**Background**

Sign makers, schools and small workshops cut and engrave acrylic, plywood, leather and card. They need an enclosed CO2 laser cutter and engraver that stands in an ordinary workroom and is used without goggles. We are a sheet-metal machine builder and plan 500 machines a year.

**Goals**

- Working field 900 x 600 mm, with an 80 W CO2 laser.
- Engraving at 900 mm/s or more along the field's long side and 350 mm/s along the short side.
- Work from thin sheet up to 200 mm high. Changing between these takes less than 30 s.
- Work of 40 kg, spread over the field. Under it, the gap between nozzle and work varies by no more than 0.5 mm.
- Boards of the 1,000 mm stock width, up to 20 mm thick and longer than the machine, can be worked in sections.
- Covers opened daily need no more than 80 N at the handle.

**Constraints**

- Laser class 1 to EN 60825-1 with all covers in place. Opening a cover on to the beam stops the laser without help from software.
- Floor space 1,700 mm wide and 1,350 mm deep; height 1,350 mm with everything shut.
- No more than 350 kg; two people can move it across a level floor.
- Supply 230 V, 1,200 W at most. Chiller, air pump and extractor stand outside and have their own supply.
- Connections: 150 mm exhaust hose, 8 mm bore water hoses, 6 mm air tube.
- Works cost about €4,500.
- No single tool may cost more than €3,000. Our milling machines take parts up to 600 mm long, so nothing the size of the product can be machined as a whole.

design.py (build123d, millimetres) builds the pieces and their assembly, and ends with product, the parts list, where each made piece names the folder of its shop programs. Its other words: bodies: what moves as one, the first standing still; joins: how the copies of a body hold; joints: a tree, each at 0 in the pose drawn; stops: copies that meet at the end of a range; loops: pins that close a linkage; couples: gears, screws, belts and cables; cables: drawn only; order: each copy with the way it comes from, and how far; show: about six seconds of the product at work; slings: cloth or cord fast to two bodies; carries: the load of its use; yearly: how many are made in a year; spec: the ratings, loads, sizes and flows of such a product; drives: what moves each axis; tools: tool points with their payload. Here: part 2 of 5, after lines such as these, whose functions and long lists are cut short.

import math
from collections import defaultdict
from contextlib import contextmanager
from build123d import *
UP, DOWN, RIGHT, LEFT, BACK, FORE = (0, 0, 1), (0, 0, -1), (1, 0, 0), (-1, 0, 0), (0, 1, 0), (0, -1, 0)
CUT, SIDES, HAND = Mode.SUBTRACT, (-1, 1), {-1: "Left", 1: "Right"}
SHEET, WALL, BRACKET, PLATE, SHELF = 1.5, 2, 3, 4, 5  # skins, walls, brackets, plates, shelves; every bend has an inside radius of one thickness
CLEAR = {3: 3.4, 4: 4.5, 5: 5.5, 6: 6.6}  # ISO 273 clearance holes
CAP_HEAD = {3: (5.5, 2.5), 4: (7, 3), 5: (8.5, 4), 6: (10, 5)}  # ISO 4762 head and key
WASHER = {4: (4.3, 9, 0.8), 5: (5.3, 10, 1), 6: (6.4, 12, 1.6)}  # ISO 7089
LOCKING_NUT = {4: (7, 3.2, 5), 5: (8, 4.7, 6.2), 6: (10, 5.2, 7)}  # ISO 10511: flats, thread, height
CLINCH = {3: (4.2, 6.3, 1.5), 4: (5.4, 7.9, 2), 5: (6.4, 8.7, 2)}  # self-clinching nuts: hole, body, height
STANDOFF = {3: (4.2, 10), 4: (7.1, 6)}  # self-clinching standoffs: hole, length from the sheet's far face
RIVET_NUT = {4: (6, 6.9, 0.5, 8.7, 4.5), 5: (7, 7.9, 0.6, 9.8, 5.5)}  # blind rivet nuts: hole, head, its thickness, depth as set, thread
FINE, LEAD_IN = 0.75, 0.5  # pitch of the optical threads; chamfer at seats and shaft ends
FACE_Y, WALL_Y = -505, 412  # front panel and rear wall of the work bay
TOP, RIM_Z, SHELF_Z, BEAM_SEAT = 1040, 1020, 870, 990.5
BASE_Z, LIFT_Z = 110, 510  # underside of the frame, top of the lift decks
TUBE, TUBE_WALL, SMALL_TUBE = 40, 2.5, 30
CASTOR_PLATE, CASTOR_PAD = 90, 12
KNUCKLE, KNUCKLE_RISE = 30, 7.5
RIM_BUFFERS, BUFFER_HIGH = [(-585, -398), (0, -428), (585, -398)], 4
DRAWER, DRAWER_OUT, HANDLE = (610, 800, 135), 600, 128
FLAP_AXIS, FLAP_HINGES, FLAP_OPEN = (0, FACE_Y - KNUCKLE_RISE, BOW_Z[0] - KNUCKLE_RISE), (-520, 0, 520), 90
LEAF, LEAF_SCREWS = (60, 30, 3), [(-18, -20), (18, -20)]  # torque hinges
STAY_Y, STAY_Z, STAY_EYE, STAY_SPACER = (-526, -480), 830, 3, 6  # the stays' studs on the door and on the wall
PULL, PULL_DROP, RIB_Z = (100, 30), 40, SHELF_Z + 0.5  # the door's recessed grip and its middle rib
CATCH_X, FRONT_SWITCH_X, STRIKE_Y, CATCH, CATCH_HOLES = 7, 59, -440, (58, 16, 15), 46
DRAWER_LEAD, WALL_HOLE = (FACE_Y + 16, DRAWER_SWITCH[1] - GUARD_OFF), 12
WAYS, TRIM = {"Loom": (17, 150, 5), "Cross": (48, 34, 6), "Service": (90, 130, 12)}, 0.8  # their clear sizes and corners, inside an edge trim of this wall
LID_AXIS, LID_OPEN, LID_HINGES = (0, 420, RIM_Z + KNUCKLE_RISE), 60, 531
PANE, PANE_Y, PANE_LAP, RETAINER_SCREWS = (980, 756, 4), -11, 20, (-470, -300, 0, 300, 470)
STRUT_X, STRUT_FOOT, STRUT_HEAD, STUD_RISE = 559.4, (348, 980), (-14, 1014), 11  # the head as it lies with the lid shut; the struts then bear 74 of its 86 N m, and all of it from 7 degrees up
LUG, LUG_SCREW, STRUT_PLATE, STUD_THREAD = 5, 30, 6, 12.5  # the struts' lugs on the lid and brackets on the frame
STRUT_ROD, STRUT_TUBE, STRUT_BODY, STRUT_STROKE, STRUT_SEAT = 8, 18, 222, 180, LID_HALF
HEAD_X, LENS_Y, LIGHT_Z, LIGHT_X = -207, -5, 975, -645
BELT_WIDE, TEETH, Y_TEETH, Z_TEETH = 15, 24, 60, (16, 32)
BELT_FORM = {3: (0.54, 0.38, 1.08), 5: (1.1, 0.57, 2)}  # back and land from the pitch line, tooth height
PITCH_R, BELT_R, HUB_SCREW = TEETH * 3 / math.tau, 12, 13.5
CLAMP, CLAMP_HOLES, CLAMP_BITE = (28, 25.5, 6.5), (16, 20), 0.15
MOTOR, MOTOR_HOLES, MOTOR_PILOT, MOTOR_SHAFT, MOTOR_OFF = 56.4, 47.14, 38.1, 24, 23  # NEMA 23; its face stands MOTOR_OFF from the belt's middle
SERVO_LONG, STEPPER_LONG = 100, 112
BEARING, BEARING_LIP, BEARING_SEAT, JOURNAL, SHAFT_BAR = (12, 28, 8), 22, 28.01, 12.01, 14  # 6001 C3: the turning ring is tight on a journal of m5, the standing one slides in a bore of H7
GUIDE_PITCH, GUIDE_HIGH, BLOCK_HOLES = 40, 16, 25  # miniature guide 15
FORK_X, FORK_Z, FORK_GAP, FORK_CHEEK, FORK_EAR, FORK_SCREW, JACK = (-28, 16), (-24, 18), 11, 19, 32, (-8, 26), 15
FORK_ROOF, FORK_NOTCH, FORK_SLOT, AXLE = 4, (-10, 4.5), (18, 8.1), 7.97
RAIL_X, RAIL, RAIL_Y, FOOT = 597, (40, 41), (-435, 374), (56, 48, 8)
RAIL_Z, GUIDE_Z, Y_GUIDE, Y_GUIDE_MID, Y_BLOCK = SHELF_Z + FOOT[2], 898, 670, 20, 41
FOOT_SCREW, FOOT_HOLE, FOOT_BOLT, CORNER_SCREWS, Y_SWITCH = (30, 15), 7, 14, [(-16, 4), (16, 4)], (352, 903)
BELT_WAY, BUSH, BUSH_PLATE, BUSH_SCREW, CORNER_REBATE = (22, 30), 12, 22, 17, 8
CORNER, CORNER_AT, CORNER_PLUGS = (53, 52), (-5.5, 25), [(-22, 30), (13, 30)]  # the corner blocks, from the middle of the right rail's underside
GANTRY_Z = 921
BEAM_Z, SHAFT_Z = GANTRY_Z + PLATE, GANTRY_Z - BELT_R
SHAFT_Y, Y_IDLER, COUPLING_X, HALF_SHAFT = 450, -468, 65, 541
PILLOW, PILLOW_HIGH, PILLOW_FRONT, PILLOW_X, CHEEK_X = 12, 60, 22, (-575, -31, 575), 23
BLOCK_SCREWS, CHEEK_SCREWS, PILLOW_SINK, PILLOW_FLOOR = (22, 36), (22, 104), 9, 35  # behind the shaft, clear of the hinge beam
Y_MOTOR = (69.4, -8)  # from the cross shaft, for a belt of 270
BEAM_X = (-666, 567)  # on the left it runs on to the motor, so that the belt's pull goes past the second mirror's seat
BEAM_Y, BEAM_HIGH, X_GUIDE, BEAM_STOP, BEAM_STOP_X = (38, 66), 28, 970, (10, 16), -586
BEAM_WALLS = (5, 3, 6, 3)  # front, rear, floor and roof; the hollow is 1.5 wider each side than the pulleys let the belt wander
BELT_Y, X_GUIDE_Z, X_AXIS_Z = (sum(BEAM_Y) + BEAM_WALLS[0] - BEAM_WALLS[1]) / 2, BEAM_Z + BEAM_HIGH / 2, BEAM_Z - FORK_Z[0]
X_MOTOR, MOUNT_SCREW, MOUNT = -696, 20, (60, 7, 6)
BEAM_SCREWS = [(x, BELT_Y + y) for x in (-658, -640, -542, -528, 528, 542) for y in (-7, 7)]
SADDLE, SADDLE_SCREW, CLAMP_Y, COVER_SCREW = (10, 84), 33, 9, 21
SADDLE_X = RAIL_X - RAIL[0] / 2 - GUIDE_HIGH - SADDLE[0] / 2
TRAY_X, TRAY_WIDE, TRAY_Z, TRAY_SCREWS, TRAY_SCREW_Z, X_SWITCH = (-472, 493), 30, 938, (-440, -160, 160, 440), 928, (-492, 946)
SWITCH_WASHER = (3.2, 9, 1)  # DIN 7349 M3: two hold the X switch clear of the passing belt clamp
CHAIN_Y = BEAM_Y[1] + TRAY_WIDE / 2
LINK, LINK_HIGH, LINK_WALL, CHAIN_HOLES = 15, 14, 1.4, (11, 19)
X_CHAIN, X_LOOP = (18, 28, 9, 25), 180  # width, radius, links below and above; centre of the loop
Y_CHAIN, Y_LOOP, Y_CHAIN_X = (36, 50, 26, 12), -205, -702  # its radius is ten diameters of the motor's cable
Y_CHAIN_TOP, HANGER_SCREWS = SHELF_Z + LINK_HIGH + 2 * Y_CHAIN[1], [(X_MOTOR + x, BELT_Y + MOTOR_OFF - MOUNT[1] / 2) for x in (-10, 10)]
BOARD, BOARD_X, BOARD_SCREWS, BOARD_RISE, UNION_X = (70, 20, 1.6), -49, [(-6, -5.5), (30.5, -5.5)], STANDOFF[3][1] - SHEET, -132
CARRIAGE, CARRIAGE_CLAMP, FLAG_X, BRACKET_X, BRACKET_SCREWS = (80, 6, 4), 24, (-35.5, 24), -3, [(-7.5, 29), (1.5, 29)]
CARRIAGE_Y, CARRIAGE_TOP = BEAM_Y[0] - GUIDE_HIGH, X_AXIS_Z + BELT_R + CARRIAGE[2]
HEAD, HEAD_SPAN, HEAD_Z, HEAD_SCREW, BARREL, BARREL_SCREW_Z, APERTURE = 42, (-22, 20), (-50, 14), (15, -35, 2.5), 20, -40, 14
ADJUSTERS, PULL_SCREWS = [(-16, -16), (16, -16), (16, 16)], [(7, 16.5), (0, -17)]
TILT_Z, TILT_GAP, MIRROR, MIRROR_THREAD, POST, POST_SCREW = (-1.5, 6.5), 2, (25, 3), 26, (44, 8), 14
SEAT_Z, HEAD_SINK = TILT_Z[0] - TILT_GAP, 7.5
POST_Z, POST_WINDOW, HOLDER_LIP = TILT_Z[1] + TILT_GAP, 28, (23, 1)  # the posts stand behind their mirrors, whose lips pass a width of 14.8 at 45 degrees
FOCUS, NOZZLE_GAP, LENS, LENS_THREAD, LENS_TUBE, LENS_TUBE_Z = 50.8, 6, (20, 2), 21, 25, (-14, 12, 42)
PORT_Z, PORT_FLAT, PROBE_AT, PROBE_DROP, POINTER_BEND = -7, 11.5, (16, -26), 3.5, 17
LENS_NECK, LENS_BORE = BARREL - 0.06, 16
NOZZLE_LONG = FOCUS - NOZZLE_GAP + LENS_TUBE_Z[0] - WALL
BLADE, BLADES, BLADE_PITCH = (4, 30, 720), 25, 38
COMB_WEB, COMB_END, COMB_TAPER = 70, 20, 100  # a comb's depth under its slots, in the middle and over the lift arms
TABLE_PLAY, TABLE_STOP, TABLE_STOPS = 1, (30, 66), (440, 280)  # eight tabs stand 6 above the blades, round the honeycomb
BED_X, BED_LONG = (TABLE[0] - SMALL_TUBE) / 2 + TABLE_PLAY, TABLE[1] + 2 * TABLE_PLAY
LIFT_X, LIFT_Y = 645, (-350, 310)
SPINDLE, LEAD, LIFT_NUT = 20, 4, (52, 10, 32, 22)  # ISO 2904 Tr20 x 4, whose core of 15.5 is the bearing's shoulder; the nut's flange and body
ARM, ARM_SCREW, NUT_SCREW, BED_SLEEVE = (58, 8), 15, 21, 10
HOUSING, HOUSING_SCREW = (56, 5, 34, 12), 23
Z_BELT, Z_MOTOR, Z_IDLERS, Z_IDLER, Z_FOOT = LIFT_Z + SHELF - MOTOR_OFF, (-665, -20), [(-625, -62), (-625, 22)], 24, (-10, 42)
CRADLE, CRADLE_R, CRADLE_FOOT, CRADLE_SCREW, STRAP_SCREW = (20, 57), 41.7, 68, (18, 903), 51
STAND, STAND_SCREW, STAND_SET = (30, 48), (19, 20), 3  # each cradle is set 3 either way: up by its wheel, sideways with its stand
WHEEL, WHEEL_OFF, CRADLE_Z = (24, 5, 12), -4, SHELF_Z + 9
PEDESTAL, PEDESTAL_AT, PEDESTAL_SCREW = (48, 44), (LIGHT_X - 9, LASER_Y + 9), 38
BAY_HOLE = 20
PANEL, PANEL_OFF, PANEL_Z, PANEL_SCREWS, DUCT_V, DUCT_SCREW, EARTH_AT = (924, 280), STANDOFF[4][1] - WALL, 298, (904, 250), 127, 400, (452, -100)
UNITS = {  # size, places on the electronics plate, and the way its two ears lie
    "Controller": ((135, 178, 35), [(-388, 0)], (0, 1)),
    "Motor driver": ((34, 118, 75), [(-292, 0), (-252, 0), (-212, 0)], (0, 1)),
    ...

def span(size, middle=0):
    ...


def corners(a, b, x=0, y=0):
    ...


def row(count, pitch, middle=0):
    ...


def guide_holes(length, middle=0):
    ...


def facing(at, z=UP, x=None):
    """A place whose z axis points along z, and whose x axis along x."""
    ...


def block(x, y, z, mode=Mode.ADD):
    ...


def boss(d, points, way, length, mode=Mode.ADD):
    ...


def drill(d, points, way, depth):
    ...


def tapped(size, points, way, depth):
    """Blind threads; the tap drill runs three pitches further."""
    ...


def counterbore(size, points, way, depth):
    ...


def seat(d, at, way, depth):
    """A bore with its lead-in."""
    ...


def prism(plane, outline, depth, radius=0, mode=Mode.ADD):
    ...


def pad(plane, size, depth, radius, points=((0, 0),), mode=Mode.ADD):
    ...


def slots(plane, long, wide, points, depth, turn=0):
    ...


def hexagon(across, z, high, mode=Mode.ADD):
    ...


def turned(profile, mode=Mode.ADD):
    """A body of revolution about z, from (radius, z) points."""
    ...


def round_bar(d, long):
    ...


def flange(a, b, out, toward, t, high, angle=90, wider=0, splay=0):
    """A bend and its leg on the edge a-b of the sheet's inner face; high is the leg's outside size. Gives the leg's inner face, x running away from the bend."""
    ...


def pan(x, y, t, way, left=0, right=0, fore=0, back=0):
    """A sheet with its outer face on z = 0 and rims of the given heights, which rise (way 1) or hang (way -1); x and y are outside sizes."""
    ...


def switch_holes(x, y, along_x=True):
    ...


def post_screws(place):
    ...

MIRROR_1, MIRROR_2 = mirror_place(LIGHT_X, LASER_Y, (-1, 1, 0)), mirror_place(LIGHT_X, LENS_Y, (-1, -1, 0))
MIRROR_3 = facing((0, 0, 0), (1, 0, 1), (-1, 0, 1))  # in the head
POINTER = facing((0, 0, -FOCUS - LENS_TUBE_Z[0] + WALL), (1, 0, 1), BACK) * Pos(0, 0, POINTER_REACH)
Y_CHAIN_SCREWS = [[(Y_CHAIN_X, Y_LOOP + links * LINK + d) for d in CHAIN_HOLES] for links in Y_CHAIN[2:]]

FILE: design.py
def make_blade_comb():  # stitch-welded along both corners of its cross tube, it is the web that keeps the loaded bed flat
    end = BED_X - SMALL_TUBE / 2 - 2
    half = [(end - COMB_TAPER, -COMB_WEB), (end, -COMB_END), (end, 15)]
    with BuildPart() as p:
        prism(Plane.XY.offset(-WALL / 2), half + [(-x, y) for x, y in half[::-1]], WALL)
        with Locations(*[(x, 0) for x in row(BLADES, BLADE_PITCH)]):
            Box(BLADE[0] + 0.4, 15, WALL, align=(Align.CENTER, Align.MIN, Align.CENTER), mode=CUT)
    return p.part


def make_table_stop():
    with BuildPart() as p:
        pad(Plane.XY, TABLE_STOP, BRACKET, 4, [(0, TABLE_STOP[1] / 2)])
    return p.part


def make_table_slat():  # the knife-edge blades under the honeycomb
    half, high = BLADE[0] / 2, BLADE[1]
    with BuildPart() as p:
        prism(Plane.XZ.offset(-BLADE[2] / 2), [(-half, 0), (half, 0), (half, high - 7), (0.6, high), (-0.6, high), (-half, high - 7)], BLADE[2])
    return p.part


# ---------------------------------------------------------------- Y axis


def y_rail(side):  # the belt lies in the channel and returns through the hollow; the guide sits on the inner face
    half, high, z = RAIL[0] / 2, RAIL[1], GUIDE_Z - RAIL_Z
    end, long = Plane.XZ.offset(-RAIL_Y[1]), RAIL_Y[1] - RAIL_Y[0]
    with BuildPart() as p:
        prism(end, [(-half, 0), (half, 0), (half, high), (14.5, high), (14.5, high - 6), (-14.5, high - 6), (-14.5, high), (-half, high)], long, 0.8)
        prism(end, [(-11, 5), (11, 5), (17, 10), (17, high - 9), (-15, high - 9), (-15, 10)], long, 1.5, CUT)
        drill(3, [(-half, y, z) for y in guide_holes(Y_GUIDE, Y_GUIDE_MID)], RIGHT, 5)
        drill(4, [(-half, y, z) for y in span(Y_GUIDE + 18, Y_GUIDE_MID)], RIGHT, 5)
        drill(4, [(0, y + s * FOOT_BOLT) for y in LIFT_Y for s in SIDES], UP, 5)
        tapped(4, [(x, RAIL_Y[1], v) for x, v in CORNER_SCREWS], FORE, 10)
        if side < 0:
            drill(3, [(half, y, v - RAIL_Z) for y, v in switch_holes(*Y_SWITCH)], LEFT, 3)
            mirror(about=Plane.YZ, mode=Mode.REPLACE)
    return p.part


def make_left_y_rail():
    return y_rail(-1)


def make_right_y_rail():
    return y_rail(1)


def make_rail_foot():
    with BuildPart() as p:
        pad(Plane.XY, FOOT, FOOT[2], 3, [((FOOT[0] - RAIL[0]) / 2, 0)])
        counterbore(4, [(0, s * FOOT_BOLT) for s in SIDES], UP, FOOT[2])
        drill(FOOT_HOLE, [(FOOT_SCREW[0], s * FOOT_SCREW[1]) for s in SIDES], UP, FOOT[2])  # wide, to set the rails parallel on the welded frame
    return p.part


def make_bush_plate():  # steadies the top of a lift screw, apart from the rail; it finds its place with the bed up
    with BuildPart() as p:
        pad(Plane.XY, (BUSH_PLATE, FOOT[1]), FOOT[2], 3)
        drill(FOOT_HOLE, [(0, s * BUSH_SCREW) for s in SIDES], UP, FOOT[2])
        seat(BUSH, (0, 0, 0), UP, FOOT[2])
    return p.part


def corner_plugs(side):
    (x, z), (wide, high) = CORNER_AT, CORNER
    return [facing((side * u, v, z + high / 2)) for u, v in CORNER_PLUGS] + [outward(-side, (side * (x - wide / 2), CORNER_PLUGS[0][1], z))]


def corner_block(side):  # closes the belt's way from the rail to the rear wall
    long = WALL_Y - 0.5 - RAIL_Y[1]
    with BuildPart() as p:
        pad(Plane.XZ, CORNER, -long, 3, [(side * CORNER_AT[0], CORNER_AT[1])])
        pad(Plane.XZ, BELT_WAY, -long, 6.5, [(0, SHAFT_Z - RAIL_Z)], CUT)
        block(span(2 * CORNER[0]), (0, CORNER_REBATE), (RAIL[1], CORNER[1]), CUT)  # the end plate runs in here while the buffer gives 10
        counterbore(4, [(x, long, z) for x, z in CORNER_SCREWS], FORE, long)
        for plug in corner_plugs(side):
            tapped(5, [plug.position], along(plug, DOWN), 7)
    return p.part


def make_left_corner_block():
    return corner_block(-1)


def make_right_corner_block():
    return corner_block(1)


def make_y_saddle():
    top = GANTRY_Z - GUIDE_Z
    with BuildPart() as p:
        block(span(SADDLE[1]), (top - 42, top), span(SADDLE[0]))
        counterbore(3, [(*at, SADDLE[0] / 2) for at in corners(BLOCK_HOLES, BLOCK_HOLES)], DOWN, SADDLE[0])
        tapped(4, [(s * SADDLE_SCREW, top, 0) for s in SIDES], FORE, 10)
    return p.part


def make_idler_fork():  # one for X, two for Y; two screws draw the axle along the slots
    (x0, x1), (low, high) = FORK_X, FORK_Z
    half = [(FORK_CHEEK, high), (FORK_CHEEK, low + 6), (FORK_EAR, low + 6), (FORK_EAR, low), (FORK_GAP, low), (FORK_GAP, high - FORK_ROOF)]
    with BuildPart() as p:
        prism(Plane.YZ.offset(x0), half + [(-y, z) for y, z in half[::-1]], x1 - x0)
        pad(Plane.XY.offset(high), (40, 2 * FORK_GAP - 1), -FORK_ROOF, FORK_NOTCH[1], [(FORK_NOTCH[0] + 20, 0)], CUT)
        slots(Plane.XZ.offset(-FORK_CHEEK), *FORK_SLOT, [(0, 0)], 2 * FORK_CHEEK)
        drill(CLEAR[4], [(x1, s * JACK, 0) for s in SIDES], LEFT, 10)
        drill(CLEAR[4], [(FORK_SCREW[0], s * FORK_SCREW[1], low) for s in SIDES], UP, 6)
    return p.part


def make_idler_axle():
    with BuildPart() as p:
        round_bar(AXLE, 2 * FORK_CHEEK + 2)
        drill(4, [(4, 0, s * JACK) for s in SIDES], LEFT, 8)
    return p.part


def pillow(side, screws):  # screwed down from above; the belts' pull presses its front end on the shelf
    base, long = SHELF_Z - SHAFT_Z, PILLOW_FRONT + screws[1] + 7
    with BuildPart() as p:
        pad(Plane.XY, (long, PILLOW_HIGH), PILLOW, 3, [(side * (PILLOW_FRONT - long / 2), base + PILLOW_HIGH / 2)])
        drill(BEARING_LIP, [(0, 0)], UP, PILLOW)
        seat(BEARING_SEAT, (0, 0, PILLOW), DOWN, BEARING[2])
        drill(CLEAR[5], [(-side * y, base, PILLOW / 2) for y in screws], BACK, PILLOW_FLOOR)
        drill(PILLOW_SINK, [(-side * y, base + PILLOW_FLOOR, PILLOW / 2) for y in screws], BACK, PILLOW_HIGH - PILLOW_FLOOR)
    return p.part


def make_bearing_block():
    return pillow(-1, BLOCK_SCREWS)


def make_right_bearing_block():
    return pillow(1, BLOCK_SCREWS)


def make_y_motor_cheek():  # a bearing block drawn out to carry the motor in slots
    x, y = -Y_MOTOR[0], Y_MOTOR[1]
    with BuildPart() as p:
        add(pillow(1, CHEEK_SCREWS))
        slots(Plane.XY, MOTOR_PILOT + 5.3, MOTOR_PILOT + 0.3, [(x, y)], PILLOW)
        slots(Plane.XY, CLEAR[4] + 5, CLEAR[4], corners(MOTOR_HOLES, MOTOR_HOLES, x, y), PILLOW)
    return p.part


def shaft_end(end, shoulder):
    """From the axis at z = end, over the lead-in and the length that hubs slide on, to the bearing's seat and shoulder."""
    r, way = BEARING[0] / 2 - 0.015, math.copysign(1, end)
    return [(0, end), (r - LEAD_IN, end), (r, end - way * LEAD_IN), (r, shoulder + way * 11), (JOURNAL / 2, shoulder + way * 10), (JOURNAL / 2, shoulder), (SHAFT_BAR / 2, shoulder)]


CENTRE_ENDS = [shaft_end(1 - COUPLING_X, PILLOW_X[1] + PILLOW), shaft_end(COUPLING_X - 1, CHEEK_X - PILLOW)]
HALF_ENDS = [shaft_end(s * HALF_SHAFT / 2, s * (PILLOW_X[2] - PILLOW - COUPLING_X - 1 - HALF_SHAFT / 2)) for s in SIDES]
CENTRE_FLATS = [(span(12, s * (COUPLING_X - HUB_SCREW)), 5.5) for s in SIDES] + [(span(10, -HUB_SCREW), 6.5)]  # for set screws: from, to, and height over the axis
HALF_FLATS = [(span(24, s * (HALF_SHAFT / 2 - 17)), 5.5) for s in SIDES]


def shaft(ends, flats):
    with BuildPart() as p:
        turned(ends[0] + ends[1][::-1])
        for long, high in flats:
            block((high, SHAFT_BAR), span(SHAFT_BAR), long, CUT)
    return p.part


def make_centre_shaft():
    return shaft(CENTRE_ENDS, CENTRE_FLATS)


def make_half_shaft():
    return shaft(HALF_ENDS, HALF_FLATS)


# ---------------------------------------------------------------- gantry


def end_plate_holes(side):
    drill(CLEAR[4], [(x, y) for x, y in BEAM_SCREWS if side * x > 0] + [(side * SADDLE_X, Y_BLOCK + s * SADDLE_SCREW) for s in SIDES], UP, PLATE)


END_PLATE_ROOT = [(570, -8), (570, 0), (550, 0), (550, BEAM_Y[0]), (521, BEAM_Y[0]), (521, BEAM_Y[1]), (550, BEAM_Y[1]), (550, 86)]
BEAM_STOP_AT, RIGHT_COVER_SCREWS = (BEAM_STOP_X, BEAM_Y[0] - BEAM_STOP[0] / 2), [(0, 0), (30, 4)]


def make_left_end_plate():  # reaches under the deck to the second mirror and the X motor
    edge = BELT_Y + MOTOR_OFF - MOUNT[1] - 1
    with BuildPart() as p:
        prism(Plane.XY, [(-x, y) for x, y in END_PLATE_ROOT + [(606, 86), (614, edge), (727, edge), (727, 26), (680, 26), (680, -30), (656, -74), (580, -74), (578, -8)]], PLATE, 2)
        prism(Plane.XY, [(-603, -9), (-603, -52), (-644, -52), (-644, -40), (-630, -26), (-624, -26), (-618, -9)], PLATE, 5, CUT)
        end_plate_holes(-1)
        drill(CLEAR[3], corners(*CLAMP_HOLES[::-1], -RAIL_X, CLAMP_Y), UP, PLATE)
        slots(Plane.XY, CLEAR[4] + 5, CLEAR[4], post_screws(MIRROR_2), PLATE, 45)  # to lay the light on the head's middle
        drill(4, [BEAM_STOP_AT], UP, PLATE)
        drill(CLEAR[5], [(X_MOTOR + s * MOUNT_SCREW, BELT_Y) for s in SIDES], UP, PLATE)
        drill(3, corners(2 * COVER_SCREW, CLAMP_HOLES[0], -RAIL_X, CLAMP_Y), UP, PLATE)
    return p.part


def make_right_end_plate():
    with BuildPart() as p:
        prism(Plane.XY, END_PLATE_ROOT + [(618, 86), (618, 22), (634, 22), (634, -8)], PLATE, 2)
        end_plate_holes(1)
        slots(Plane.XY, CLEAR[3] + 3, CLEAR[3], corners(*CLAMP_HOLES[::-1], RAIL_X, CLAMP_Y - 1.5), PLATE, 90)  # one tooth's length, to square the gantry
        drill(4, [(RAIL_X + FORK_SCREW[0], BELT_Y + s * FORK_SCREW[1]) for s in SIDES] + [(RAIL_X + x, CLAMP_Y + y) for x, y in RIGHT_COVER_SCREWS], UP, PLATE)
    return p.part


def clamp_cover(wide, longer=0):
    pad(Plane.XY, (52 + longer, wide), WALL, 2, [(longer / 2, 0)])
    drill(CLEAR[3], corners(*CLAMP_HOLES[::-1]), UP, WALL)


def make_left_clamp_cover():
    with BuildPart() as p:
        clamp_cover(28)
        drill(CLEAR[3], corners(2 * COVER_SCREW, CLAMP_HOLES[0]), UP, WALL)
        slots(Plane.XY, 22, WALL, [(0, 0)], WALL, 90)
    return p.part


def make_right_clamp_cover():  # slides with its clamp
    with BuildPart() as p:
        clamp_cover(23.5, 11)
        slots(Plane.XY, CLEAR[4] + 3, CLEAR[4], [(x, y + 1.5) for x, y in RIGHT_COVER_SCREWS], WALL, 90)
    return p.part


def make_x_beam():  # the belt returns through the hollow
    (y0, y1), (front, rear, floor, roof) = BEAM_Y, BEAM_WALLS
    end, long = Plane.YZ.offset(BEAM_X[0]), BEAM_X[1] - BEAM_X[0]
    with BuildPart() as p:
        pad(end, (y1 - y0, BEAM_HIGH), long, 1, [((y0 + y1) / 2, BEAM_HIGH / 2)])
        prism(end, [(y0 + front, floor), (y1 - rear, floor), (y1 - rear, BEAM_HIGH - roof), (y0 + front, BEAM_HIGH - roof)], long, 1, CUT)
        drill(3, [(x, y0, BEAM_HIGH / 2) for x in guide_holes(X_GUIDE)], BACK, front)
        drill(4, [(x, y0, BEAM_HIGH / 2) for x in span(X_GUIDE + 18)], BACK, front)
        drill(4, BEAM_SCREWS, UP, floor)
        drill(3, [(x, y1, z - BEAM_Z) for x, z in switch_holes(*X_SWITCH)], FORE, rear)
        tapped(3, [(x, y1, TRAY_SCREW_Z - BEAM_Z) for x in TRAY_SCREWS], FORE, 8)
    return p.part


def make_x_motor_mount():
    wide, thick, foot = MOUNT
    under, top = GANTRY_Z - X_AXIS_Z, Y_CHAIN_TOP - X_AXIS_Z
    with BuildPart() as p:
        prism(Plane.YZ.offset(-wide / 2), [(0, top), (-thick, top), (-thick, under), (-33, under), (-33, under - foot), (0, under - foot)], wide)
        seat(MOTOR_PILOT + 0.1, (0, 0, 0), FORE, thick)
        drill(5, [(x, 0, z) for x, z in corners(MOTOR_HOLES, MOTOR_HOLES)], FORE, thick)
        drill(5, [(s * MOUNT_SCREW, -MOTOR_OFF, under) for s in SIDES], DOWN, foot)
        tapped(4, [(x - X_MOTOR, -thick / 2, top) for x, _ in HANGER_SCREWS], DOWN, 9)
    return p.part


def make_y_chain_hanger():  # on top of the X motor's mount
    (x0, x1), y0, y1 = span(Y_CHAIN[0], Y_CHAIN_X + 4), Y_CHAIN_SCREWS[1][0][1] - 8, HANGER_SCREWS[0][1] + 6
    with BuildPart() as p:
        prism(Plane.XY, [(x0, y0), (x1 - 8, y0), (x1, y1), (x0, y1)], BRACKET, 3)
        drill(CLEAR[4], HANGER_SCREWS, UP, BRACKET)
        drill(3, Y_CHAIN_SCREWS[1], UP, BRACKET)
    return p.part


X_CHAIN_SCREWS = [[(X_LOOP - links * LINK - d, CHAIN_Y) for d in CHAIN_HOLES] for links in X_CHAIN[2:]]


def make_chain_tray():
    with BuildPart() as p:
        pan(TRAY_X, (2 * SHEET, TRAY_WIDE), SHEET, 1, back=15)
        flange((TRAY_X[0], 2 * SHEET, 0), (TRAY_X[1], 2 * SHEET, 0), FORE, DOWN, SHEET, 15)
        drill(CLEAR[3], [(x, 0, TRAY_SCREW_Z - TRAY_Z + SHEET) for x in TRAY_SCREWS], BACK, SHEET)
        drill(CLINCH[3][0], [(x, TRAY_WIDE / 2) for x, _ in X_CHAIN_SCREWS[0]] + [(BOARD_X + x, TRAY_WIDE / 2 + y) for x, y in BOARD_SCREWS], UP, SHEET)
    return p.part


def make_interface_board():
    with BuildPart() as p:
        pad(Plane.XY, BOARD, BOARD[2], 1)
        drill(3.2, BOARD_SCREWS, UP, BOARD[2])
    return p.part


# ---------------------------------------------------------------- head and mirrors

X_CLAMP_SCREWS = [at for s in SIDES for at in corners(*CLAMP_HOLES, s * CARRIAGE_CLAMP, BELT_Y)]


def make_x_carriage():  # its origin is the middle of the guide block's face
    long, thick, roof = CARRIAGE
    top, reach = CARRIAGE_TOP - X_GUIDE_Z, 46
    with BuildPart() as p:
        prism(Plane.YZ.offset(-long / 2), [(0, -18), (0, top - roof), (reach, top - roof), (reach, top), (-thick, top), (-thick, -18)], long)
        counterbore(3, [(x, -thick, z) for x, z in corners(BLOCK_HOLES, BLOCK_HOLES)], BACK, thick)
        drill(4, [(s * HEAD_SCREW[0], -thick, LIGHT_Z + HEAD_SCREW[1] - X_GUIDE_Z) for s in SIDES], BACK, thick)
        for d, points in ((CLEAR[3], X_CLAMP_SCREWS), (4, BRACKET_SCREWS + [(x, BELT_Y) for x in FLAG_X])):
            drill(d, [(x, y - CARRIAGE_Y, top) for x, y in points], DOWN, roof)
    return p.part


def limit_flag(paddle):
    with BuildPart() as p:
        with BuildSketch():
            Circle(6.5)
            with Locations((-2.5, -8)):
                RectangleRounded(4.5, 36, 1)
            if paddle:
                with Locations((-5.25, 13)):
                    RectangleRounded(10, 20, 2)
            Circle(CLEAR[4] / 2, mode=CUT)
        extrude(amount=WALL / 2, both=True)
    return p.part


def make_left_limit_flag():  # its paddle comes over the X switch just past the end of the range
    return limit_flag(True)


def make_right_limit_flag():  # has no switch: the controller ends the travel to the right
    return limit_flag(False)


def make_chain_bracket():
    high, riser = TRAY_Z + 2 * X_CHAIN[1] - CARRIAGE_TOP, 62
    with BuildPart() as p:
        pan(span(18), (22, riser), BRACKET, 1, back=high - 2 * BRACKET)
        flange((-9, riser, high - 2 * BRACKET), (9, riser, high - 2 * BRACKET), UP, BACK, BRACKET, 31)
        drill(CLEAR[4], [(x - BRACKET_X, y) for x, y in BRACKET_SCREWS], UP, BRACKET)
        drill(3, [(x - HEAD_X - BRACKET_X, y, high) for x, y in X_CHAIN_SCREWS[1]], DOWN, BRACKET)
    return p.part


def make_head_body():  # its origin is the middle of the third mirror
    (x0, x1), (low, high), slope = HEAD_SPAN, HEAD_Z, SEAT_Z / math.cos(math.radians(45))
    with BuildPart() as p:
        prism(Plane.XZ.offset(-HEAD / 2), [(x0, low), (x1, low), (x1, slope - x1), (slope - high, high), (x0, high)], HEAD, 1)
        drill(APERTURE, [(x0, 0, 0)], RIGHT, APERTURE / 2 - x0)
        drill(APERTURE, [(0, 0, low)], UP, APERTURE / 2 - low)
        seat(BARREL, (0, 0, low), UP, 28)
        drill(CLEAR[4], [(s * HEAD_SCREW[0], -HEAD / 2, HEAD_SCREW[1]) for s in SIDES], BACK, HEAD)
        drill(HEAD_SINK, [(s * HEAD_SCREW[0], -HEAD / 2, HEAD_SCREW[1]) for s in SIDES], BACK, HEAD_SCREW[2])
        drill(4, [(x0, 0, BARREL_SCREW_Z)], RIGHT, -x0)
        tapped(3, [(MIRROR_3 * Pos(u, v, SEAT_Z)).position for u, v in PULL_SCREWS], (-1, 0, -1), 6)
    return p.part


def mirror_cell(bore, low):
    high = TILT_Z[1]
    pad(Plane.XY.offset(low), (HEAD, HEAD), high - low, 3)
    drill(bore, [(0, 0, low)], UP, high - low)
    drill(MIRROR_THREAD - FINE, [(0, 0)], UP, high)
    drill(MIRROR_THREAD, [(0, 0, high)], DOWN, 5)


def make_mirror_plate():  # on the head; three adjusters push it, two sprung screws pull it
    low, high = TILT_Z
    with BuildPart() as p:
        mirror_cell(MIRROR[0] - 3, low)
        drill(4, [(*at, low) for at in ADJUSTERS], UP, high - low)
        drill(CLEAR[3], [(*at, low) for at in PULL_SCREWS], UP, high - low)
    return p.part


def make_mirror_holder():  # two sprung screws draw it against the three adjusters of its post
    bore, lip = HOLDER_LIP
    with BuildPart() as p:
        mirror_cell(bore, -lip)
        drill(3, [(*at, -lip) for at in PULL_SCREWS], UP, TILT_Z[1] + lip)
    return p.part


MIRROR_RING = [(10, 0), (12.5, 0), (13, 0.5), (13, 4), (12.5, 4.5), (10, 4.5)]
LENS_RING = [(8, 0), (10, 0), (10, 1.5), (10.5, 2), (10.5, 5), (10, 5.5), (8, 5.5)]
KEY_SLOT = (2, 1)


def ring_nut(profile):
    with BuildPart() as p:
        turned(profile)
        block(span(30), span(KEY_SLOT[0]), (profile[-1][1] - KEY_SLOT[1], profile[-1][1]), CUT)
    return p.part


def make_mirror_ring():
    return ring_nut(MIRROR_RING)


def make_lens_ring():
    return ring_nut(LENS_RING)


def make_mirror_post():  # the mirror comes out through it for cleaning
    wide, thick = POST
    foot = BEAM_Z - LIGHT_Z
    with BuildPart() as p:
        block(span(wide), (foot, HEAD / 2 + 1), (POST_Z, POST_Z + thick))
        drill(POST_WINDOW, [(0, 0, POST_Z)], UP, thick)
        drill(4, [(*at, POST_Z) for at in ADJUSTERS], UP, thick)
        drill(CLEAR[3], [(*at, POST_Z) for at in PULL_SCREWS], UP, thick)
        tapped(4, [(s * POST_SCREW, foot, POST_Z + thick / 2) for s in SIDES], BACK, 10)
    return p.part


def make_mirror_pedestal():
    (x0, x1), (y0, y1), high = span(PEDESTAL[0]), span(PEDESTAL[1]), BEAM_Z - SHELF_Z
    with BuildPart() as p:
        pan((x0, x1), (y0, y1), BRACKET, -1, left=high - 2 * BRACKET, right=high - 2 * BRACKET)
        for x, out in ((x0, LEFT), (x1, RIGHT)):
            flange((x, y0, 2 * BRACKET - high), (x, y1, 2 * BRACKET - high), DOWN, out, BRACKET, 27)
        drill(CLEAR[4], [(x - PEDESTAL_AT[0], y - PEDESTAL_AT[1]) for x, y in post_screws(MIRROR_1)], DOWN, BRACKET)
        slots(Plane.XY.offset(-high), 14, CLEAR[5], [(s * PEDESTAL_SCREW, 0) for s in SIDES], BRACKET, 90)
    return p.part


def make_lens_tube():  # its origin is the lens's flat underside
    (low, shoulder, top), r, neck = LENS_TUBE_Z, LENS_TUBE / 2, LENS_NECK / 2
    with BuildPart() as p:
        turned([(LENS_BORE / 2, low), (r - LEAD_IN, low), (r, low + LEAD_IN), (r, shoulder), (neck, shoulder), (neck, top - LEAD_IN), (neck - LEAD_IN, top), (LENS_BORE / 2, top)])
        drill(LENS_THREAD - FINE, [(0, 0, low)], UP, LENS[1] - low)
        drill(LENS_THREAD, [(0, 0, low)], UP, -low)
    return p.part


NOZZLE = [(1.5, -NOZZLE_LONG), (3, -NOZZLE_LONG), (LENS_TUBE / 2, -14), (LENS_TUBE / 2, 0), (LENS_THREAD / 2 - 0.6, 0), (LENS_THREAD / 2 - 0.6, 2),
          (LENS_THREAD / 2, 2), (LENS_THREAD / 2, 6.5), (LENS_THREAD / 2 - LEAD_IN, 7), (APERTURE / 2, 7), (APERTURE / 2, -12), (3.5, -14.1), (3.5, -22), (1.5, -23.2)]


def make_nozzle():  # a beam of 8 at the lens is 1.8 across where the outlet of 3 begins
    with BuildPart() as p:
        turned(NOZZLE)
        block(span(LENS_TUBE), (-LENS_TUBE, -PORT_FLAT), (-NOZZLE_LONG, 0), CUT)
        drill(5, [(0, -PORT_FLAT, PORT_Z)], BACK, PORT_FLAT)
    return p.part


def make_sensor_plate():  # clamped between lens tube and nozzle; its tab aims the pointer at the focus
    with BuildPart() as p:
        boss(30, [(0, 0)], UP, WALL)
        block((0, POINTER_BEND), span(12), (0, WALL))
        prism(Plane.XY, [(0, -9), (10, -9), (PROBE_AT[0] + 7, PROBE_AT[1] + 3), (PROBE_AT[0] + 7, PROBE_AT[1] - 7), (PROBE_AT[0] - 4, PROBE_AT[1] - 7)], WALL, 2)
        flange((POINTER_BEND, -6, 0), (POINTER_BEND, 6, 0), RIGHT, DOWN, WALL, 22, 45)
        drill(LENS_THREAD + 0.3, [(0, 0)], UP, WALL)
        drill(5, [PROBE_AT], UP, WALL)
        drill(5, [POINTER.position], (-1, 0, -1), WALL)
    return p.part


def make_cradle_stand():  # its origin is the foot of the face that the cradle slides on
    (long, high), slot = STAND, CLEAR[5] + 2 * STAND_SET
    with BuildPart() as p:
        pan((0, long), span(CRADLE_FOOT), BRACKET, 1, left=high)
        slots(Plane.XY, slot, CLEAR[5], [(STAND_SCREW[0], s * STAND_SCREW[1]) for s in SIDES], BRACKET, 90)
        slots(Plane.YZ, slot, CLEAR[5], [(s * CRADLE_SCREW[0], CRADLE_SCREW[1] - SHELF_Z) for s in SIDES], BRACKET, 90)
    return p.part


def make_tube_cradle():
    (thick, half), foot = CRADLE, CRADLE_Z - LIGHT_Z
    with BuildPart() as p:
        prism(Plane.XY.offset(-thick / 2), [(-CRADLE_FOOT / 2, foot), (CRADLE_FOOT / 2, foot), (half, -25), (half, -1), (-half, -1), (-half, -25)], thick)
        drill(2 * CRADLE_R, [(0, 0, -thick / 2)], UP, thick)
        drill(5, [(s * CRADLE_SCREW[0], CRADLE_SCREW[1] - LIGHT_Z, -thick / 2) for s in SIDES], UP, thick)
        tapped(4, [(s * STRAP_SCREW, -1, 0) for s in SIDES], FORE, 14)
    return p.part


def make_tube_strap():
    thick, half = CRADLE
    with BuildPart() as p:
        prism(Plane.XY.offset(-thick / 2), [(-half, 1), (half, 1), (half, 30), (44, 30), (22, 50), (-22, 50), (-44, 30), (-half, 30)], thick)
        drill(2 * CRADLE_R, [(0, 0, -thick / 2)], UP, thick)
        fillet([e for e in p.edges().filter_by(Axis.Z) if abs(abs(e.center().X) - 44) < 0.1], 8)
        drill(CLEAR[4], [(s * STRAP_SCREW, 1, 0) for s in SIDES], BACK, 29)
    return p.part

def unit_screws(name):
    (wide, high, _), places, (u, v) = UNITS[name]
    return [(x + s * u * (wide / 2 + 5), y + s * v * (high / 2 + 5)) for x, y in places for s in SIDES]


def make_electronics_plate():
    with BuildPart() as p:
        pad(Plane.XY, PANEL, PLATE, 5)
        drill(CLEAR[4], corners(*PANEL_SCREWS), UP, PLATE)
        drill(4, [at for name in UNITS for at in unit_screws(name)] + corners(2 * DUCT_SCREW, 2 * DUCT_V) + [EARTH_AT], UP, PLATE)
    return p.part


# ---------------------------------------------------------------- bought: fasteners and fittings


def shank(d, long):
    return [(0, -long), (0.38 * d, -long), (d / 2, 0.12 * d - long), (d / 2, 0)]


def make_cap_screw(d, long):  # ISO 4762
    head, key = CAP_HEAD[d]
    with BuildPart() as p:
        turned(shank(d, long) + [(head / 2, 0), (head / 2, 0.9 * d), (0.45 * head, d), (0, d)])
        hexagon(key, d, -0.55 * d, CUT)
    return p.part


def make_button_screw(d, long):  # ISO 7380
    with BuildPart() as p:
        turned(shank(d, long) + [(0.95 * d, 0), (0.95 * d, 0.55 * d), (0, 0.55 * d)])
        fillet(p.edges().sort_by(Axis.Z)[-1], 0.46 * d)
        hexagon({3: 2, 4: 2.5, 5: 3}[d], 0.55 * d, -0.35 * d, CUT)
    return p.part


def make_set_screw():  # ISO 4026 M4 x 5
    with BuildPart() as p:
        turned(shank(4, 5) + [(0, 0)])
        hexagon(2, 0, -2, CUT)
    return p.part


def nut(d, across, high):
    with BuildPart() as p:
        hexagon(across, 0, high)
        drill(d, [(0, 0)], UP, high)
    return p.part


def revolved(*profiles):
    with BuildPart() as p:
        for profile in profiles:
            turned(profile)
    return p.part


def sleeve(bore, d, z0, z1):
    return [(bore / 2, z0), (d / 2, z0), (d / 2, z1), (bore / 2, z1)]


def stepped(z, *steps, bore=0):
    """The profile of a stack of cylinders (diameter, length) that starts at z."""
    profile = [(bore / 2, z)]
    for d, long in steps:
        profile += [(d / 2, z), (d / 2, z := z + long)]
    return profile + [(bore / 2, z)]


def make_nut_m4():
    return nut(4, 7, 3.2)


def make_bulkhead_nut():
    return nut(12, 17, 4)


def make_panel_nut():
    return nut(22, 27, 6)


def make_lock_nut():
    return nut(19, 22, 3)


def make_thin_nut():  # ISO 4035 M5
    return nut(5, 8, 2.5)


def make_locking_nut(d):
    across, metal, high = LOCKING_NUT[d]
    with BuildPart() as p:
        add(nut(d, across, metal))
        turned([(d / 2, metal), (0.47 * across, metal), (0.4 * across, high), (d / 2, high)])
    return p.part


def make_washer(d):
    return revolved(sleeve(*WASHER[d][:2], 0, WASHER[d][2]))


def make_switch_washer():
    return revolved(sleeve(*SWITCH_WASHER[:2], 0, SWITCH_WASHER[2]))


def make_clinch_nut(d):
    hole, body, high = CLINCH[d]
    return revolved(stepped(-0.9, (hole, 0.9), (body, high), bore=d))


def make_standoff(d):
    return revolved(stepped(0, STANDOFF[d], bore=d))


def make_rivet_nut(d):  # the collar that folds out behind the wall is left off
    hole, head, thick, deep, thread = RIVET_NUT[d]
    with BuildPart() as p:
        turned(stepped(-deep, (hole, deep), (head, thick), bore=d))
        drill(d + 0.6, [(0, 0, thick)], DOWN, thick + deep - thread)
    return p.part


def make_door_stud():  # self-clinching
    return revolved([(r, -z) for r, z in shank(5, 12)] + [(0, 0)])


def make_wall_stud():
    return revolved([(r, -z) for r, z in shank(5, 20)] + [(0, 0)])


def make_earth_stud():  # ISO 13918 PT
    return revolved(stepped(0, (5.5, 1), (4, 9)))


def make_stay_spacer():
    return revolved(sleeve(5.3, 10, 0, STAY_SPACER))


def make_beam_stop():  # the beam is laid against it on the left end plate
    return nut(WASHER[4][0], *BEAM_STOP)


STAY_OPEN = (Pos(FLAP_AXIS) * Rot(FLAP_OPEN, 0, 0) * Pos(Vector(0, STAY_Y[0], STAY_Z) - Vector(FLAP_AXIS))).position
STAY = (STAY_OPEN - Vector(0, STAY_Y[1], STAY_Z)).length  # taut when the front door lies level


def make_door_stay():  # a wire rope that hangs in a loop while the door is shut
    r = (STAY_Y[1] - STAY_Y[0]) / 2
    drop = (STAY - math.pi * r) / 2
    with BuildPart() as p:
        with BuildSketch(Plane.XZ.offset(drop)):
            with Locations((-r, 0)):
                Circle(1)
        revolve(axis=Axis((0, -drop, 0), UP), revolution_arc=180)
        boss(2, [(s * r, 0) for s in SIDES], FORE, drop)
        boss(11, [(s * r, 0, -STAY_EYE / 2) for s in SIDES], UP, STAY_EYE)
        pad(Plane.XY.offset(-STAY_EYE / 2), (5, 20), STAY_EYE, 1, [(s * r, -10) for s in SIDES])
        drill(5.3, [(s * r, 0, -STAY_EYE / 2) for s in SIDES], UP, STAY_EYE)
    return p.part


def make_door_pull():  # z = 0 is the door's face
    wide, high = PULL[0] - 0.4, PULL[1] - 0.4
    with BuildPart() as p:
        pad(Plane.XY, (wide + 10, high + 10), 2, 8)
        pad(Plane.XY, (wide, high), -22, 4)
        pad(Plane.XY, (wide - 3, high - 3), -20.5, 2.5, mode=CUT)
        pad(Plane.XY, (wide - 3, high - 9), 2, 2.5, [(0, -3)], CUT)
        for s in SIDES:
            prism(Plane.YZ.offset(-20), [(s * high / 2, -1.7), (s * (high / 2 + 0.7), -1.7), (s * high / 2, -6)], 40)
    return p.part


def grommet(hole, t):
    return revolved(stepped(-t - 1.5, (hole + 3, 1.5), (hole, t), (hole + 5, 1.5), bore=hole - 4))


def make_grommet():
    return grommet(BAY_HOLE, SHELF)


def make_wall_grommet():
    return grommet(WALL_HOLE, WALL)


def edge_trim(name, t):
    wide, high, radius = WAYS[name]
    with BuildPart() as p:
        for z, deep, more in ((-TRIM, TRIM, TRIM + 1.5), (0, t, TRIM), (t, TRIM, TRIM + 1.5)):
            pad(Plane.XY.offset(z), (wide + 2 * more, high + 2 * more), deep, radius + more)
        pad(Plane.XY.offset(-TRIM), (wide, high), t + 2 * TRIM, radius, mode=CUT)
    return p.part


def make_loom_trim():
    return edge_trim("Loom", SHELF)


def make_cross_trim():
    return edge_trim("Cross", WALL)


def make_service_trim():
    return edge_trim("Service", WALL)


def knuckle(long, bore, depth):
    with BuildPart() as p:
        boss(12, [(0, 0)], UP, long)
        block((0, KNUCKLE_RISE), span(4), (0, long))
        drill(bore, [(0, 0)], UP, depth)
    return p.part


def make_hinge_barrel():
    return knuckle(KNUCKLE, 5, 14)


def make_hinge_eye():
    return knuckle(KNUCKLE - 1, 6.2, KNUCKLE)


def shoulder_screw(long):
    with BuildPart() as p:
        turned(stepped(-9.5, (5, 9.5), (6, long + 0.3), (10, 4.5)))
        hexagon(3, long + 4.8, -2.5, CUT)
    return p.part


def make_hinge_pin():
    return shoulder_screw(KNUCKLE)


def make_lid_pin():
    return shoulder_screw(2 * KNUCKLE)


def make_torque_hinge_base():  # its leaf hangs on the front panel
    wide, long, thick = LEAF
    with BuildPart() as p:
        boss(14, [(-wide / 2, 0, 0)], RIGHT, wide)
        block(span(wide), (KNUCKLE_RISE - thick, KNUCKLE_RISE), (-long, 0))
        block(span(wide / 2 + 0.2), span(16), span(16), CUT)
        boss(6, [(-wide / 2, 0, 0)], RIGHT, wide)
        drill(CLEAR[5], [(x, KNUCKLE_RISE, z) for x, z in LEAF_SCREWS], FORE, thick)
    return p.part


def make_torque_hinge_leaf():  # lies under the door
    wide, long, thick = LEAF
    with BuildPart() as p:
        boss(14, [(-wide / 4, 0, 0)], RIGHT, wide / 2)
        block(span(wide / 2), (-long, 0), (KNUCKLE_RISE - thick, KNUCKLE_RISE))
        block(span(wide), (-long, -8), (KNUCKLE_RISE - thick, KNUCKLE_RISE))
        drill(6.05, [(-wide / 2, 0, 0)], RIGHT, wide)
        drill(CLEAR[5], [(x, y, KNUCKLE_RISE) for x, y in LEAF_SCREWS], DOWN, thick)
    return p.part


def make_lock_body():
    with BuildPart() as p:
        turned(stepped(-16, (19, 16), (23, 2.5), bore=13.1))
        drill(15.1, [(0, 0, 2.5)], DOWN, 1.1)
        for s in SIDES:
            block(span(20), (s * 8, s * 10), (-16, 0), CUT)
    return p.part


def make_lock_plug():
    with BuildPart() as p:
        turned(stepped(-16.2, (13, 17.7), (15, 1)))
        block(span(8), span(2.3), (-4, 5), CUT)
        drill(5, [(0, 0, -16.2)], UP, 8)
    return p.part


def make_lock_cam():  # with its screw; it passes 0.7 behind the shell and laps it by 10
    with BuildPart() as p:
        turned(stepped(-21.7, (9, 5.5), (5, 6)))
        pad(Plane.XY.offset(-18.2), (43, 16), 2, 4, [(-13.5, 0)])
    return p.part


def make_handle():
    with BuildPart() as p:
        pad(Plane.XZ.offset(-6), (HANDLE + 14, 72), 12, 14)
        pad(Plane.XZ.offset(-6), (HANDLE - 14, 54), 12, 6, mode=CUT)
        block(span(200), span(20), (-40, 0), CUT)
        drill(5, [(x, 0) for x in span(HANDLE)], UP, 12)
    return p.part


def make_rim_buffer():
    with BuildPart() as p:
        turned([(0, -5), (2, -5), (3.2, -SHEET), (2.6, -SHEET), (2.6, 0), (6.5, 0), (6.5, BUFFER_HIGH), (0, BUFFER_HIGH)])
        fillet(p.edges().sort_by(Axis.Z)[-1], 2.5)
    return p.part


def make_end_buffer():
    return revolved([(0, -4), (2, -4), (2, 0), (7.5, 0), (6.5, 15), (0, 15)])


def make_door_catch():  # set to the shut door in its slots
    with BuildPart() as p:
        pad(Plane.XY, (CATCH[0], CATCH[1] - 2), 3, 1.5)
        pad(Plane.XY, (33, CATCH[1]), CATCH[2], 1.5)
        slots(Plane.XY, 6, 3.5, [(x, 0) for x in span(CATCH_HOLES)], 3, 90)
    return p.part


def make_castor():  # stands on its levelling pad
    floor = CASTOR_PAD - BASE_Z
    with BuildPart() as p:
        turned(stepped(floor, (56, 14), (16, 22), (50, 10), (44, 32), (74, 20), (12, CASTOR_PAD)))
        for s in SIDES:
            prism(Plane.XZ.offset(s * 17 - 3), [(10, -15), (36, -15), (68, -62), (62, -78), (48, -78), (10, -45)], 6)
        boss(10, [(56, -17, floor + 28)], BACK, 34)
    return p.part


def make_castor_wheel():
    return revolved(sleeve(10.1, 50, -13.8, 13.8))


def make_window_pane():
    with BuildPart() as p:
        pad(Plane.XY, PANE, PANE[2], 10)
    return p.part


def make_pane_seal():  # U channel round the glass
    with BuildPart() as p:
        pad(Plane.XY.offset(-1.5), (PANE[0] + 4, PANE[1] + 4), PANE[2] + 3, 12)
        pad(Plane.XY.offset(-1.5), (PANE[0] - 30, PANE[1] - 30), PANE[2] + 3, 10, mode=CUT)
        pad(Plane.XY, PANE, PANE[2], 10, mode=CUT)
    return p.part


LID = Pos(LID_AXIS) * Rot(-LID_OPEN, 0, 0) * Pos(-Vector(LID_AXIS))  # from shut to open
STRUT = (LID * Pos(0, *STRUT_HEAD)).position - Vector(0, *STRUT_FOOT)


def make_ball_stud():  # its origin is the ball's middle
    with BuildPart() as p:
        Sphere(5)
        turned(stepped(3, (5.4, STUD_RISE - 3), (6, STUD_THREAD)))
        hexagon(8, STUD_RISE, -3.8)
    return p.part


def ball_socket(z):
    boss(16, [(3, 0, z)], LEFT, 10)
    with Locations((0, 0, z)):
        Sphere(5.1, rotation=(0, 90, 0), mode=CUT)


def make_strut_rod():  # fully out: the piston lies against the rod's guide
    with BuildPart() as p:
        turned(stepped(20, (STRUT_ROD, STRUT.length - STRUT_BODY - 25), (14.8, 8)))
    return p.part


def make_strut_socket():
    with BuildPart() as p:
        turned(stepped(6, (10, 14)))
        ball_socket(0)
    return p.part


def make_strut_tube():  # its origin is the upper ball
    low = -20 - STRUT_BODY
    with BuildPart() as p:
        turned(stepped(low, (STRUT_TUBE, STRUT_BODY)))
        fillet(p.edges().filter_by(GeomType.CIRCLE), 3)
        turned(stepped(low, (STRUT_ROD + 0.1, 15), (15, STRUT_STROKE + 8)), CUT)
        turned(stepped(-20, (10, 14)))
        ball_socket(0)
    return p.part


# ---------------------------------------------------------------- bought: guides, motors, belts and chains


def guide_section(long, play, mode):
    half = [(7.5 + play, -play), (7.5 + play, 4.5), (6.3 + play, 5.8), (6.3 + play, 6.8), (7.5 + play, 8), (7.5 + play, 10 + play)]
    prism(Plane.YZ.offset(-long / 2), half + [(-y, z) for y, z in half[::-1]], long, mode=mode)


def guide(long):
    with BuildPart() as p:
        guide_section(long, 0, Mode.ADD)
        with Locations(*[(x, 0, 10) for x in guide_holes(long)]):
            CounterBoreHole(1.75, 3, 4.5)
    return p.part


def make_x_guide():
    return guide(X_GUIDE)


def make_y_guide():
    return guide(Y_GUIDE)


def make_x_block():
    with BuildPart() as p:
        block(span(43.4), span(32), (4, GUIDE_HIGH))
        block(span(58.8), span(31), (4, GUIDE_HIGH - 0.6))
        guide_section(60, 0.06, CUT)
        drill(3, [(*at, GUIDE_HIGH) for at in corners(BLOCK_HOLES, BLOCK_HOLES)], DOWN, 4.5)
    return p.part


def make_y_block():
    return make_x_block()


def motor(long, plugs):  # the flange's face lies on z = 0, the sockets look along -y
    with BuildPart() as p:
        pad(Plane.XY, (MOTOR, MOTOR), -long, 4)
        pad(Plane.XY.offset(-5), (20, 20), -long, 4.8, corners(MOTOR_HOLES + 10.4, MOTOR_HOLES + 10.4), CUT)
        for z in (-12, 24 - long):  # seams of the end caps
            with BuildSketch(Plane.XY.offset(z)):
                Rectangle(MOTOR + 2, MOTOR + 2)
                Rectangle(MOTOR - 1, MOTOR - 1, mode=CUT)
            extrude(amount=0.8, mode=CUT)
        boss(MOTOR_PILOT, [(0, 0)], UP, 1.6)
        drill(5.2, corners(MOTOR_HOLES, MOTOR_HOLES), DOWN, 5)
        turned(stepped(-60.1, (30.4, 45.2), (8.1, 17)), CUT)
        for z in plugs:
            block(span(16), (-MOTOR / 2 - 5, 1 - MOTOR / 2), span(10, z))
    return p.part


SERVO_PLUGS, STEPPER_PLUG = (-66, -88), -100  # power and encoder


def make_servo_motor():
    return motor(SERVO_LONG, SERVO_PLUGS)


def make_lift_motor():
    return motor(STEPPER_LONG, [STEPPER_PLUG])


def make_servo_rotor():
    with BuildPart() as p:
        turned(stepped(-60, (30, 45), (8, 15 + MOTOR_SHAFT)))
        block((3.5, 5), span(8), (4, MOTOR_SHAFT), CUT)
    return p.part


def make_lift_rotor():
    return make_servo_rotor()


def toothed_rim(teeth, pitch):
    _, land, deep = BELT_FORM[pitch]
    r = teeth * pitch / math.tau - land
    with BuildSketch() as rim:
        Circle(r)
        with PolarLocations(r, teeth):
            Rectangle(2 * deep + 0.2, 0.6 * pitch, mode=CUT)
    extrude(rim.sketch, BELT_WIDE / 2 + 1, both=True)
    boss(round(2 * r + 1.3 * pitch), [(0, 0, -BELT_WIDE / 2 - 2), (0, 0, BELT_WIDE / 2 + 1)], UP, 1)


def pulley(teeth, pitch, bore, hub):  # its origin is the belt's middle
    with BuildPart() as p:
        toothed_rim(teeth, pitch)
        boss(hub, [(0, 0, HUB_SCREW - 4)], UP, 8)
        drill(bore + 0.03, [(0, 0, -10)], UP, 30)
        drill(4, [(0, 0, HUB_SCREW)], RIGHT, hub / 2)
    return p.part


def make_motor_pulley():
    return pulley(TEETH, 3, 8, 18)


def make_shaft_pulley():
    return pulley(TEETH, 3, 12, 22)


def make_reduction_pulley():
    return pulley(Y_TEETH, 3, SHAFT_BAR, 26)


def make_lift_motor_pulley():
    return pulley(Z_TEETH[0], 5, 8, 18)


def make_lift_pulley():
    return pulley(Z_TEETH[1], 5, 12, 26)


IDLER_BORE = stepped(-10, (12.1, 4.95), (16.1, 10.1), (12.1, 4.95))


def make_idler_wheel():
    with BuildPart() as p:
        toothed_rim(TEETH, 3)
        turned(IDLER_BORE, CUT)
    return p.part


def make_idler_race():
    return revolved(stepped(0.1 - FORK_GAP, (12, FORK_GAP - 5.1), (16, 10), (12, FORK_GAP - 5.1), bore=8))


def make_tension_roller():
    with BuildPart() as p:
        turned(stepped(-9.5, (Z_IDLER + 4, 1), (Z_IDLER, 17), (Z_IDLER + 4, 1)))
        turned(IDLER_BORE, CUT)
    return p.part


def make_tension_roller_post():
    return revolved(stepped(-12, (12, 7), (16, 10), (12, 6), (18, LIFT_Z - SHELF - Z_BELT - 11), bore=6.2))


def belt(wheels, pitch):
    """A belt anticlockwise round wheels (x, y, pitch radius; negative on its back). It has teeth on the straight runs only, and an open belt is closed in its clamp"""
    back, land, deep = BELT_FORM[pitch]
    hubs = [(Vector(x, y), r) for x, y, r in wheels]
    runs = []
    for (a, ra), (b, rb) in zip(hubs, hubs[1:] + hubs[:1]):
        runs.append((a, ra, b, rb, (b - a).normalized().rotate(Axis.Z, -math.degrees(math.acos((ra - rb) / (b - a).length)))))

    def loop(rise, toothed):
        edges = []
        for (a, ra, b, rb, out), (*_, onward) in zip(runs, runs[1:] + runs[:1]):
            start, end = a + out * (ra + rise), b + out * (rb + rise)
            way = (end - start).normalized()
            teeth = range(3, int((end - start).length / pitch) - 2) if toothed else ()
            points = [start, *[start + way * (k + u) * pitch - out * h for k in teeth for u, h in ((-0.28, 0), (-0.15, deep), (0.15, deep), (0.28, 0))], end]
            edges += [Edge.make_line(u, v) for u, v in zip(points, points[1:])] + [Edge.make_tangent_arc(end, way, b + onward * (rb + rise))]
        return Wire(edges)

    with BuildPart() as p:
        extrude(Face(loop(back, False), [loop(-land, True)]).moved(Pos(0, 0, -BELT_WIDE / 2)), BELT_WIDE, dir=UP, clean=False)
    return p.part


def make_x_belt():
    return belt([(0, 0, PITCH_R), (RAIL_X - X_MOTOR, 0, PITCH_R)], 3)


def make_y_belt():
    return belt([(0, 0, PITCH_R), (SHAFT_Y - Y_IDLER, 0, PITCH_R)], 3)


def make_reduction_belt():
    return belt([(0, 0, PITCH_R * Y_TEETH / TEETH), (*Y_MOTOR, PITCH_R)], 3)


def make_lift_belt():
    small, large, roller = Z_TEETH[0] * 5 / math.tau, Z_TEETH[1] * 5 / math.tau, -Z_IDLER / 2 - BELT_FORM[5][0]
    screws = [(-LIFT_X, LIFT_Y[0]), (LIFT_X, LIFT_Y[0]), (LIFT_X, LIFT_Y[1]), (-LIFT_X, LIFT_Y[1])]
    return belt([(*at, large) for at in screws] + [(*Z_IDLERS[1], roller), (*Z_MOTOR, small), (*Z_IDLERS[0], roller)], 5)


X_CLAMP_HOLES = [(x, y - BELT_Y) for x, y in X_CLAMP_SCREWS]


def belt_clamp(long, holes):  # squeezes both ends of an open belt; z = 0 is the belt's back
    back, land, deep = BELT_FORM[3]
    with BuildPart() as p:
        block(span(long), span(CLAMP[1]), (-CLAMP[2], 0))
        block(span(long), span(BELT_WIDE + 0.4), (CLAMP_BITE - back - land, 0), CUT)
        with Locations(*[(x, 0, -back - land) for x in row(long // 3, 3)]):
            Box(1.8, BELT_WIDE + 0.4, 2 * deep, mode=CUT)
        drill(3, holes, DOWN, CLAMP[2])
    return p.part


def make_x_belt_clamp():
    return belt_clamp(CLAMP[0] + 2 * CARRIAGE_CLAMP, X_CLAMP_HOLES)


def make_y_belt_clamp():
    return belt_clamp(CLAMP[0], corners(*CLAMP_HOLES))


def drag_chain(wide, radius, below, above, hung):
    """Links of side plates and cross bars round a loop at the origin, with a fixing tongue at each end."""
    half, inside = LINK_HIGH / 2, wide - 2 * LINK_WALL
    turns = round(math.pi * radius / LINK)
    links = [Pos(-(k + 0.5) * LINK, -radius) * Rot(0, 0, 180) for k in range(below)] + [Pos(-(k + 0.5) * LINK, radius) for k in range(above)]
    links += [Rot(0, 0, -(k + 0.5) * 180 / turns) * Pos(0, radius) for k in range(turns)]
    with BuildPart() as p:
        with BuildSketch(Plane.XY.offset(-wide / 2), Plane.XY.offset(inside / 2)):
            with Locations(*links):
                Rectangle(LINK - 1, LINK_HIGH)
                SlotOverall(LINK + 9, LINK_HIGH - 3)
            with Locations(*[link * Pos(LINK / 2, 0) for link in links]):
                Circle(2, mode=CUT)
        extrude(amount=LINK_WALL)
        tongues = ((-below * LINK, -radius - half), (-above * LINK, radius + half - LINK_WALL if hung else radius - half))
        with BuildSketch():
            with Locations(*[link * Pos(0, s * (half - LINK_WALL / 2)) for link in links for s in SIDES]):
                Rectangle(7, LINK_WALL)
            with Locations(*[(x - 24, y) for x, y in tongues]):
                Rectangle(30, LINK_WALL, align=Align.MIN)
        extrude(amount=inside / 2, both=True)
        drill(CLEAR[3], [(x - d, y) for x, y in tongues for d in CHAIN_HOLES], BACK, LINK_WALL)
    return p.part


def make_x_drag_chain():
    return drag_chain(*X_CHAIN, False)


def make_y_drag_chain():
    return drag_chain(*Y_CHAIN, True)


def make_bearing_outer_ring():
    return revolved(sleeve(17.6, BEARING[1], 0, BEARING[2]))


def make_bearing_inner_ring():
    return revolved(sleeve(BEARING[0], 17.1, 0, BEARING[2]))


def make_coupling_hub():  # z = 0 is the middle of the spider
    with BuildPart() as p:
        turned(sleeve(12.03, 30, -5, 20))
        for s in SIDES:
            prism(Plane.XY.offset(-5), [(0, 0), (s * 20, -35), (s * 20, 35)], 10.5, mode=CUT)
        drill(4, [(0, 0, HUB_SCREW)], (1, 1, 0), 15)
    return p.part


def make_coupling_spider():
    with BuildPart() as p:
        turned(sleeve(12.03, 29, -5.5, 5.5))
        for turn in range(0, 360, 90):
            prism(Plane.XY.offset(-6).rotated((0, 0, turn)), [(0, 0), (35, -20), (35, 20)], 12, mode=CUT)
        boss(12.03, [(0, 0, -0.5)], UP, 1)
    return p.part


def make_lift_screw():  # z = 0 is the shoulder on its bearing
    z = LIFT_Z + HOUSING[3]
    flat = Z_BELT - HUB_SCREW - z
    with BuildPart() as p:
        turned(stepped(flat - 4, (BEARING[0] - 0.03, 3 - flat - BEARING[2]), (JOURNAL, BEARING[2] + 1), (SPINDLE, SHELF_Z - 1 - z), (7.98, FOOT[2])))
        block((5.5, 8), span(14), span(6, flat), CUT)
    return p.part


def make_lift_nut():
    rim, thick, body, long = LIFT_NUT
    with BuildPart() as p:
        turned(stepped(-thick, (rim, thick), (body, long), bore=SPINDLE))
        for s in SIDES:
            block((s * (body / 2 + 2), s * rim), span(rim), (-thick, 0), CUT)
        drill(5, [(0, s * NUT_SCREW) for s in SIDES], DOWN, thick)
    return p.part
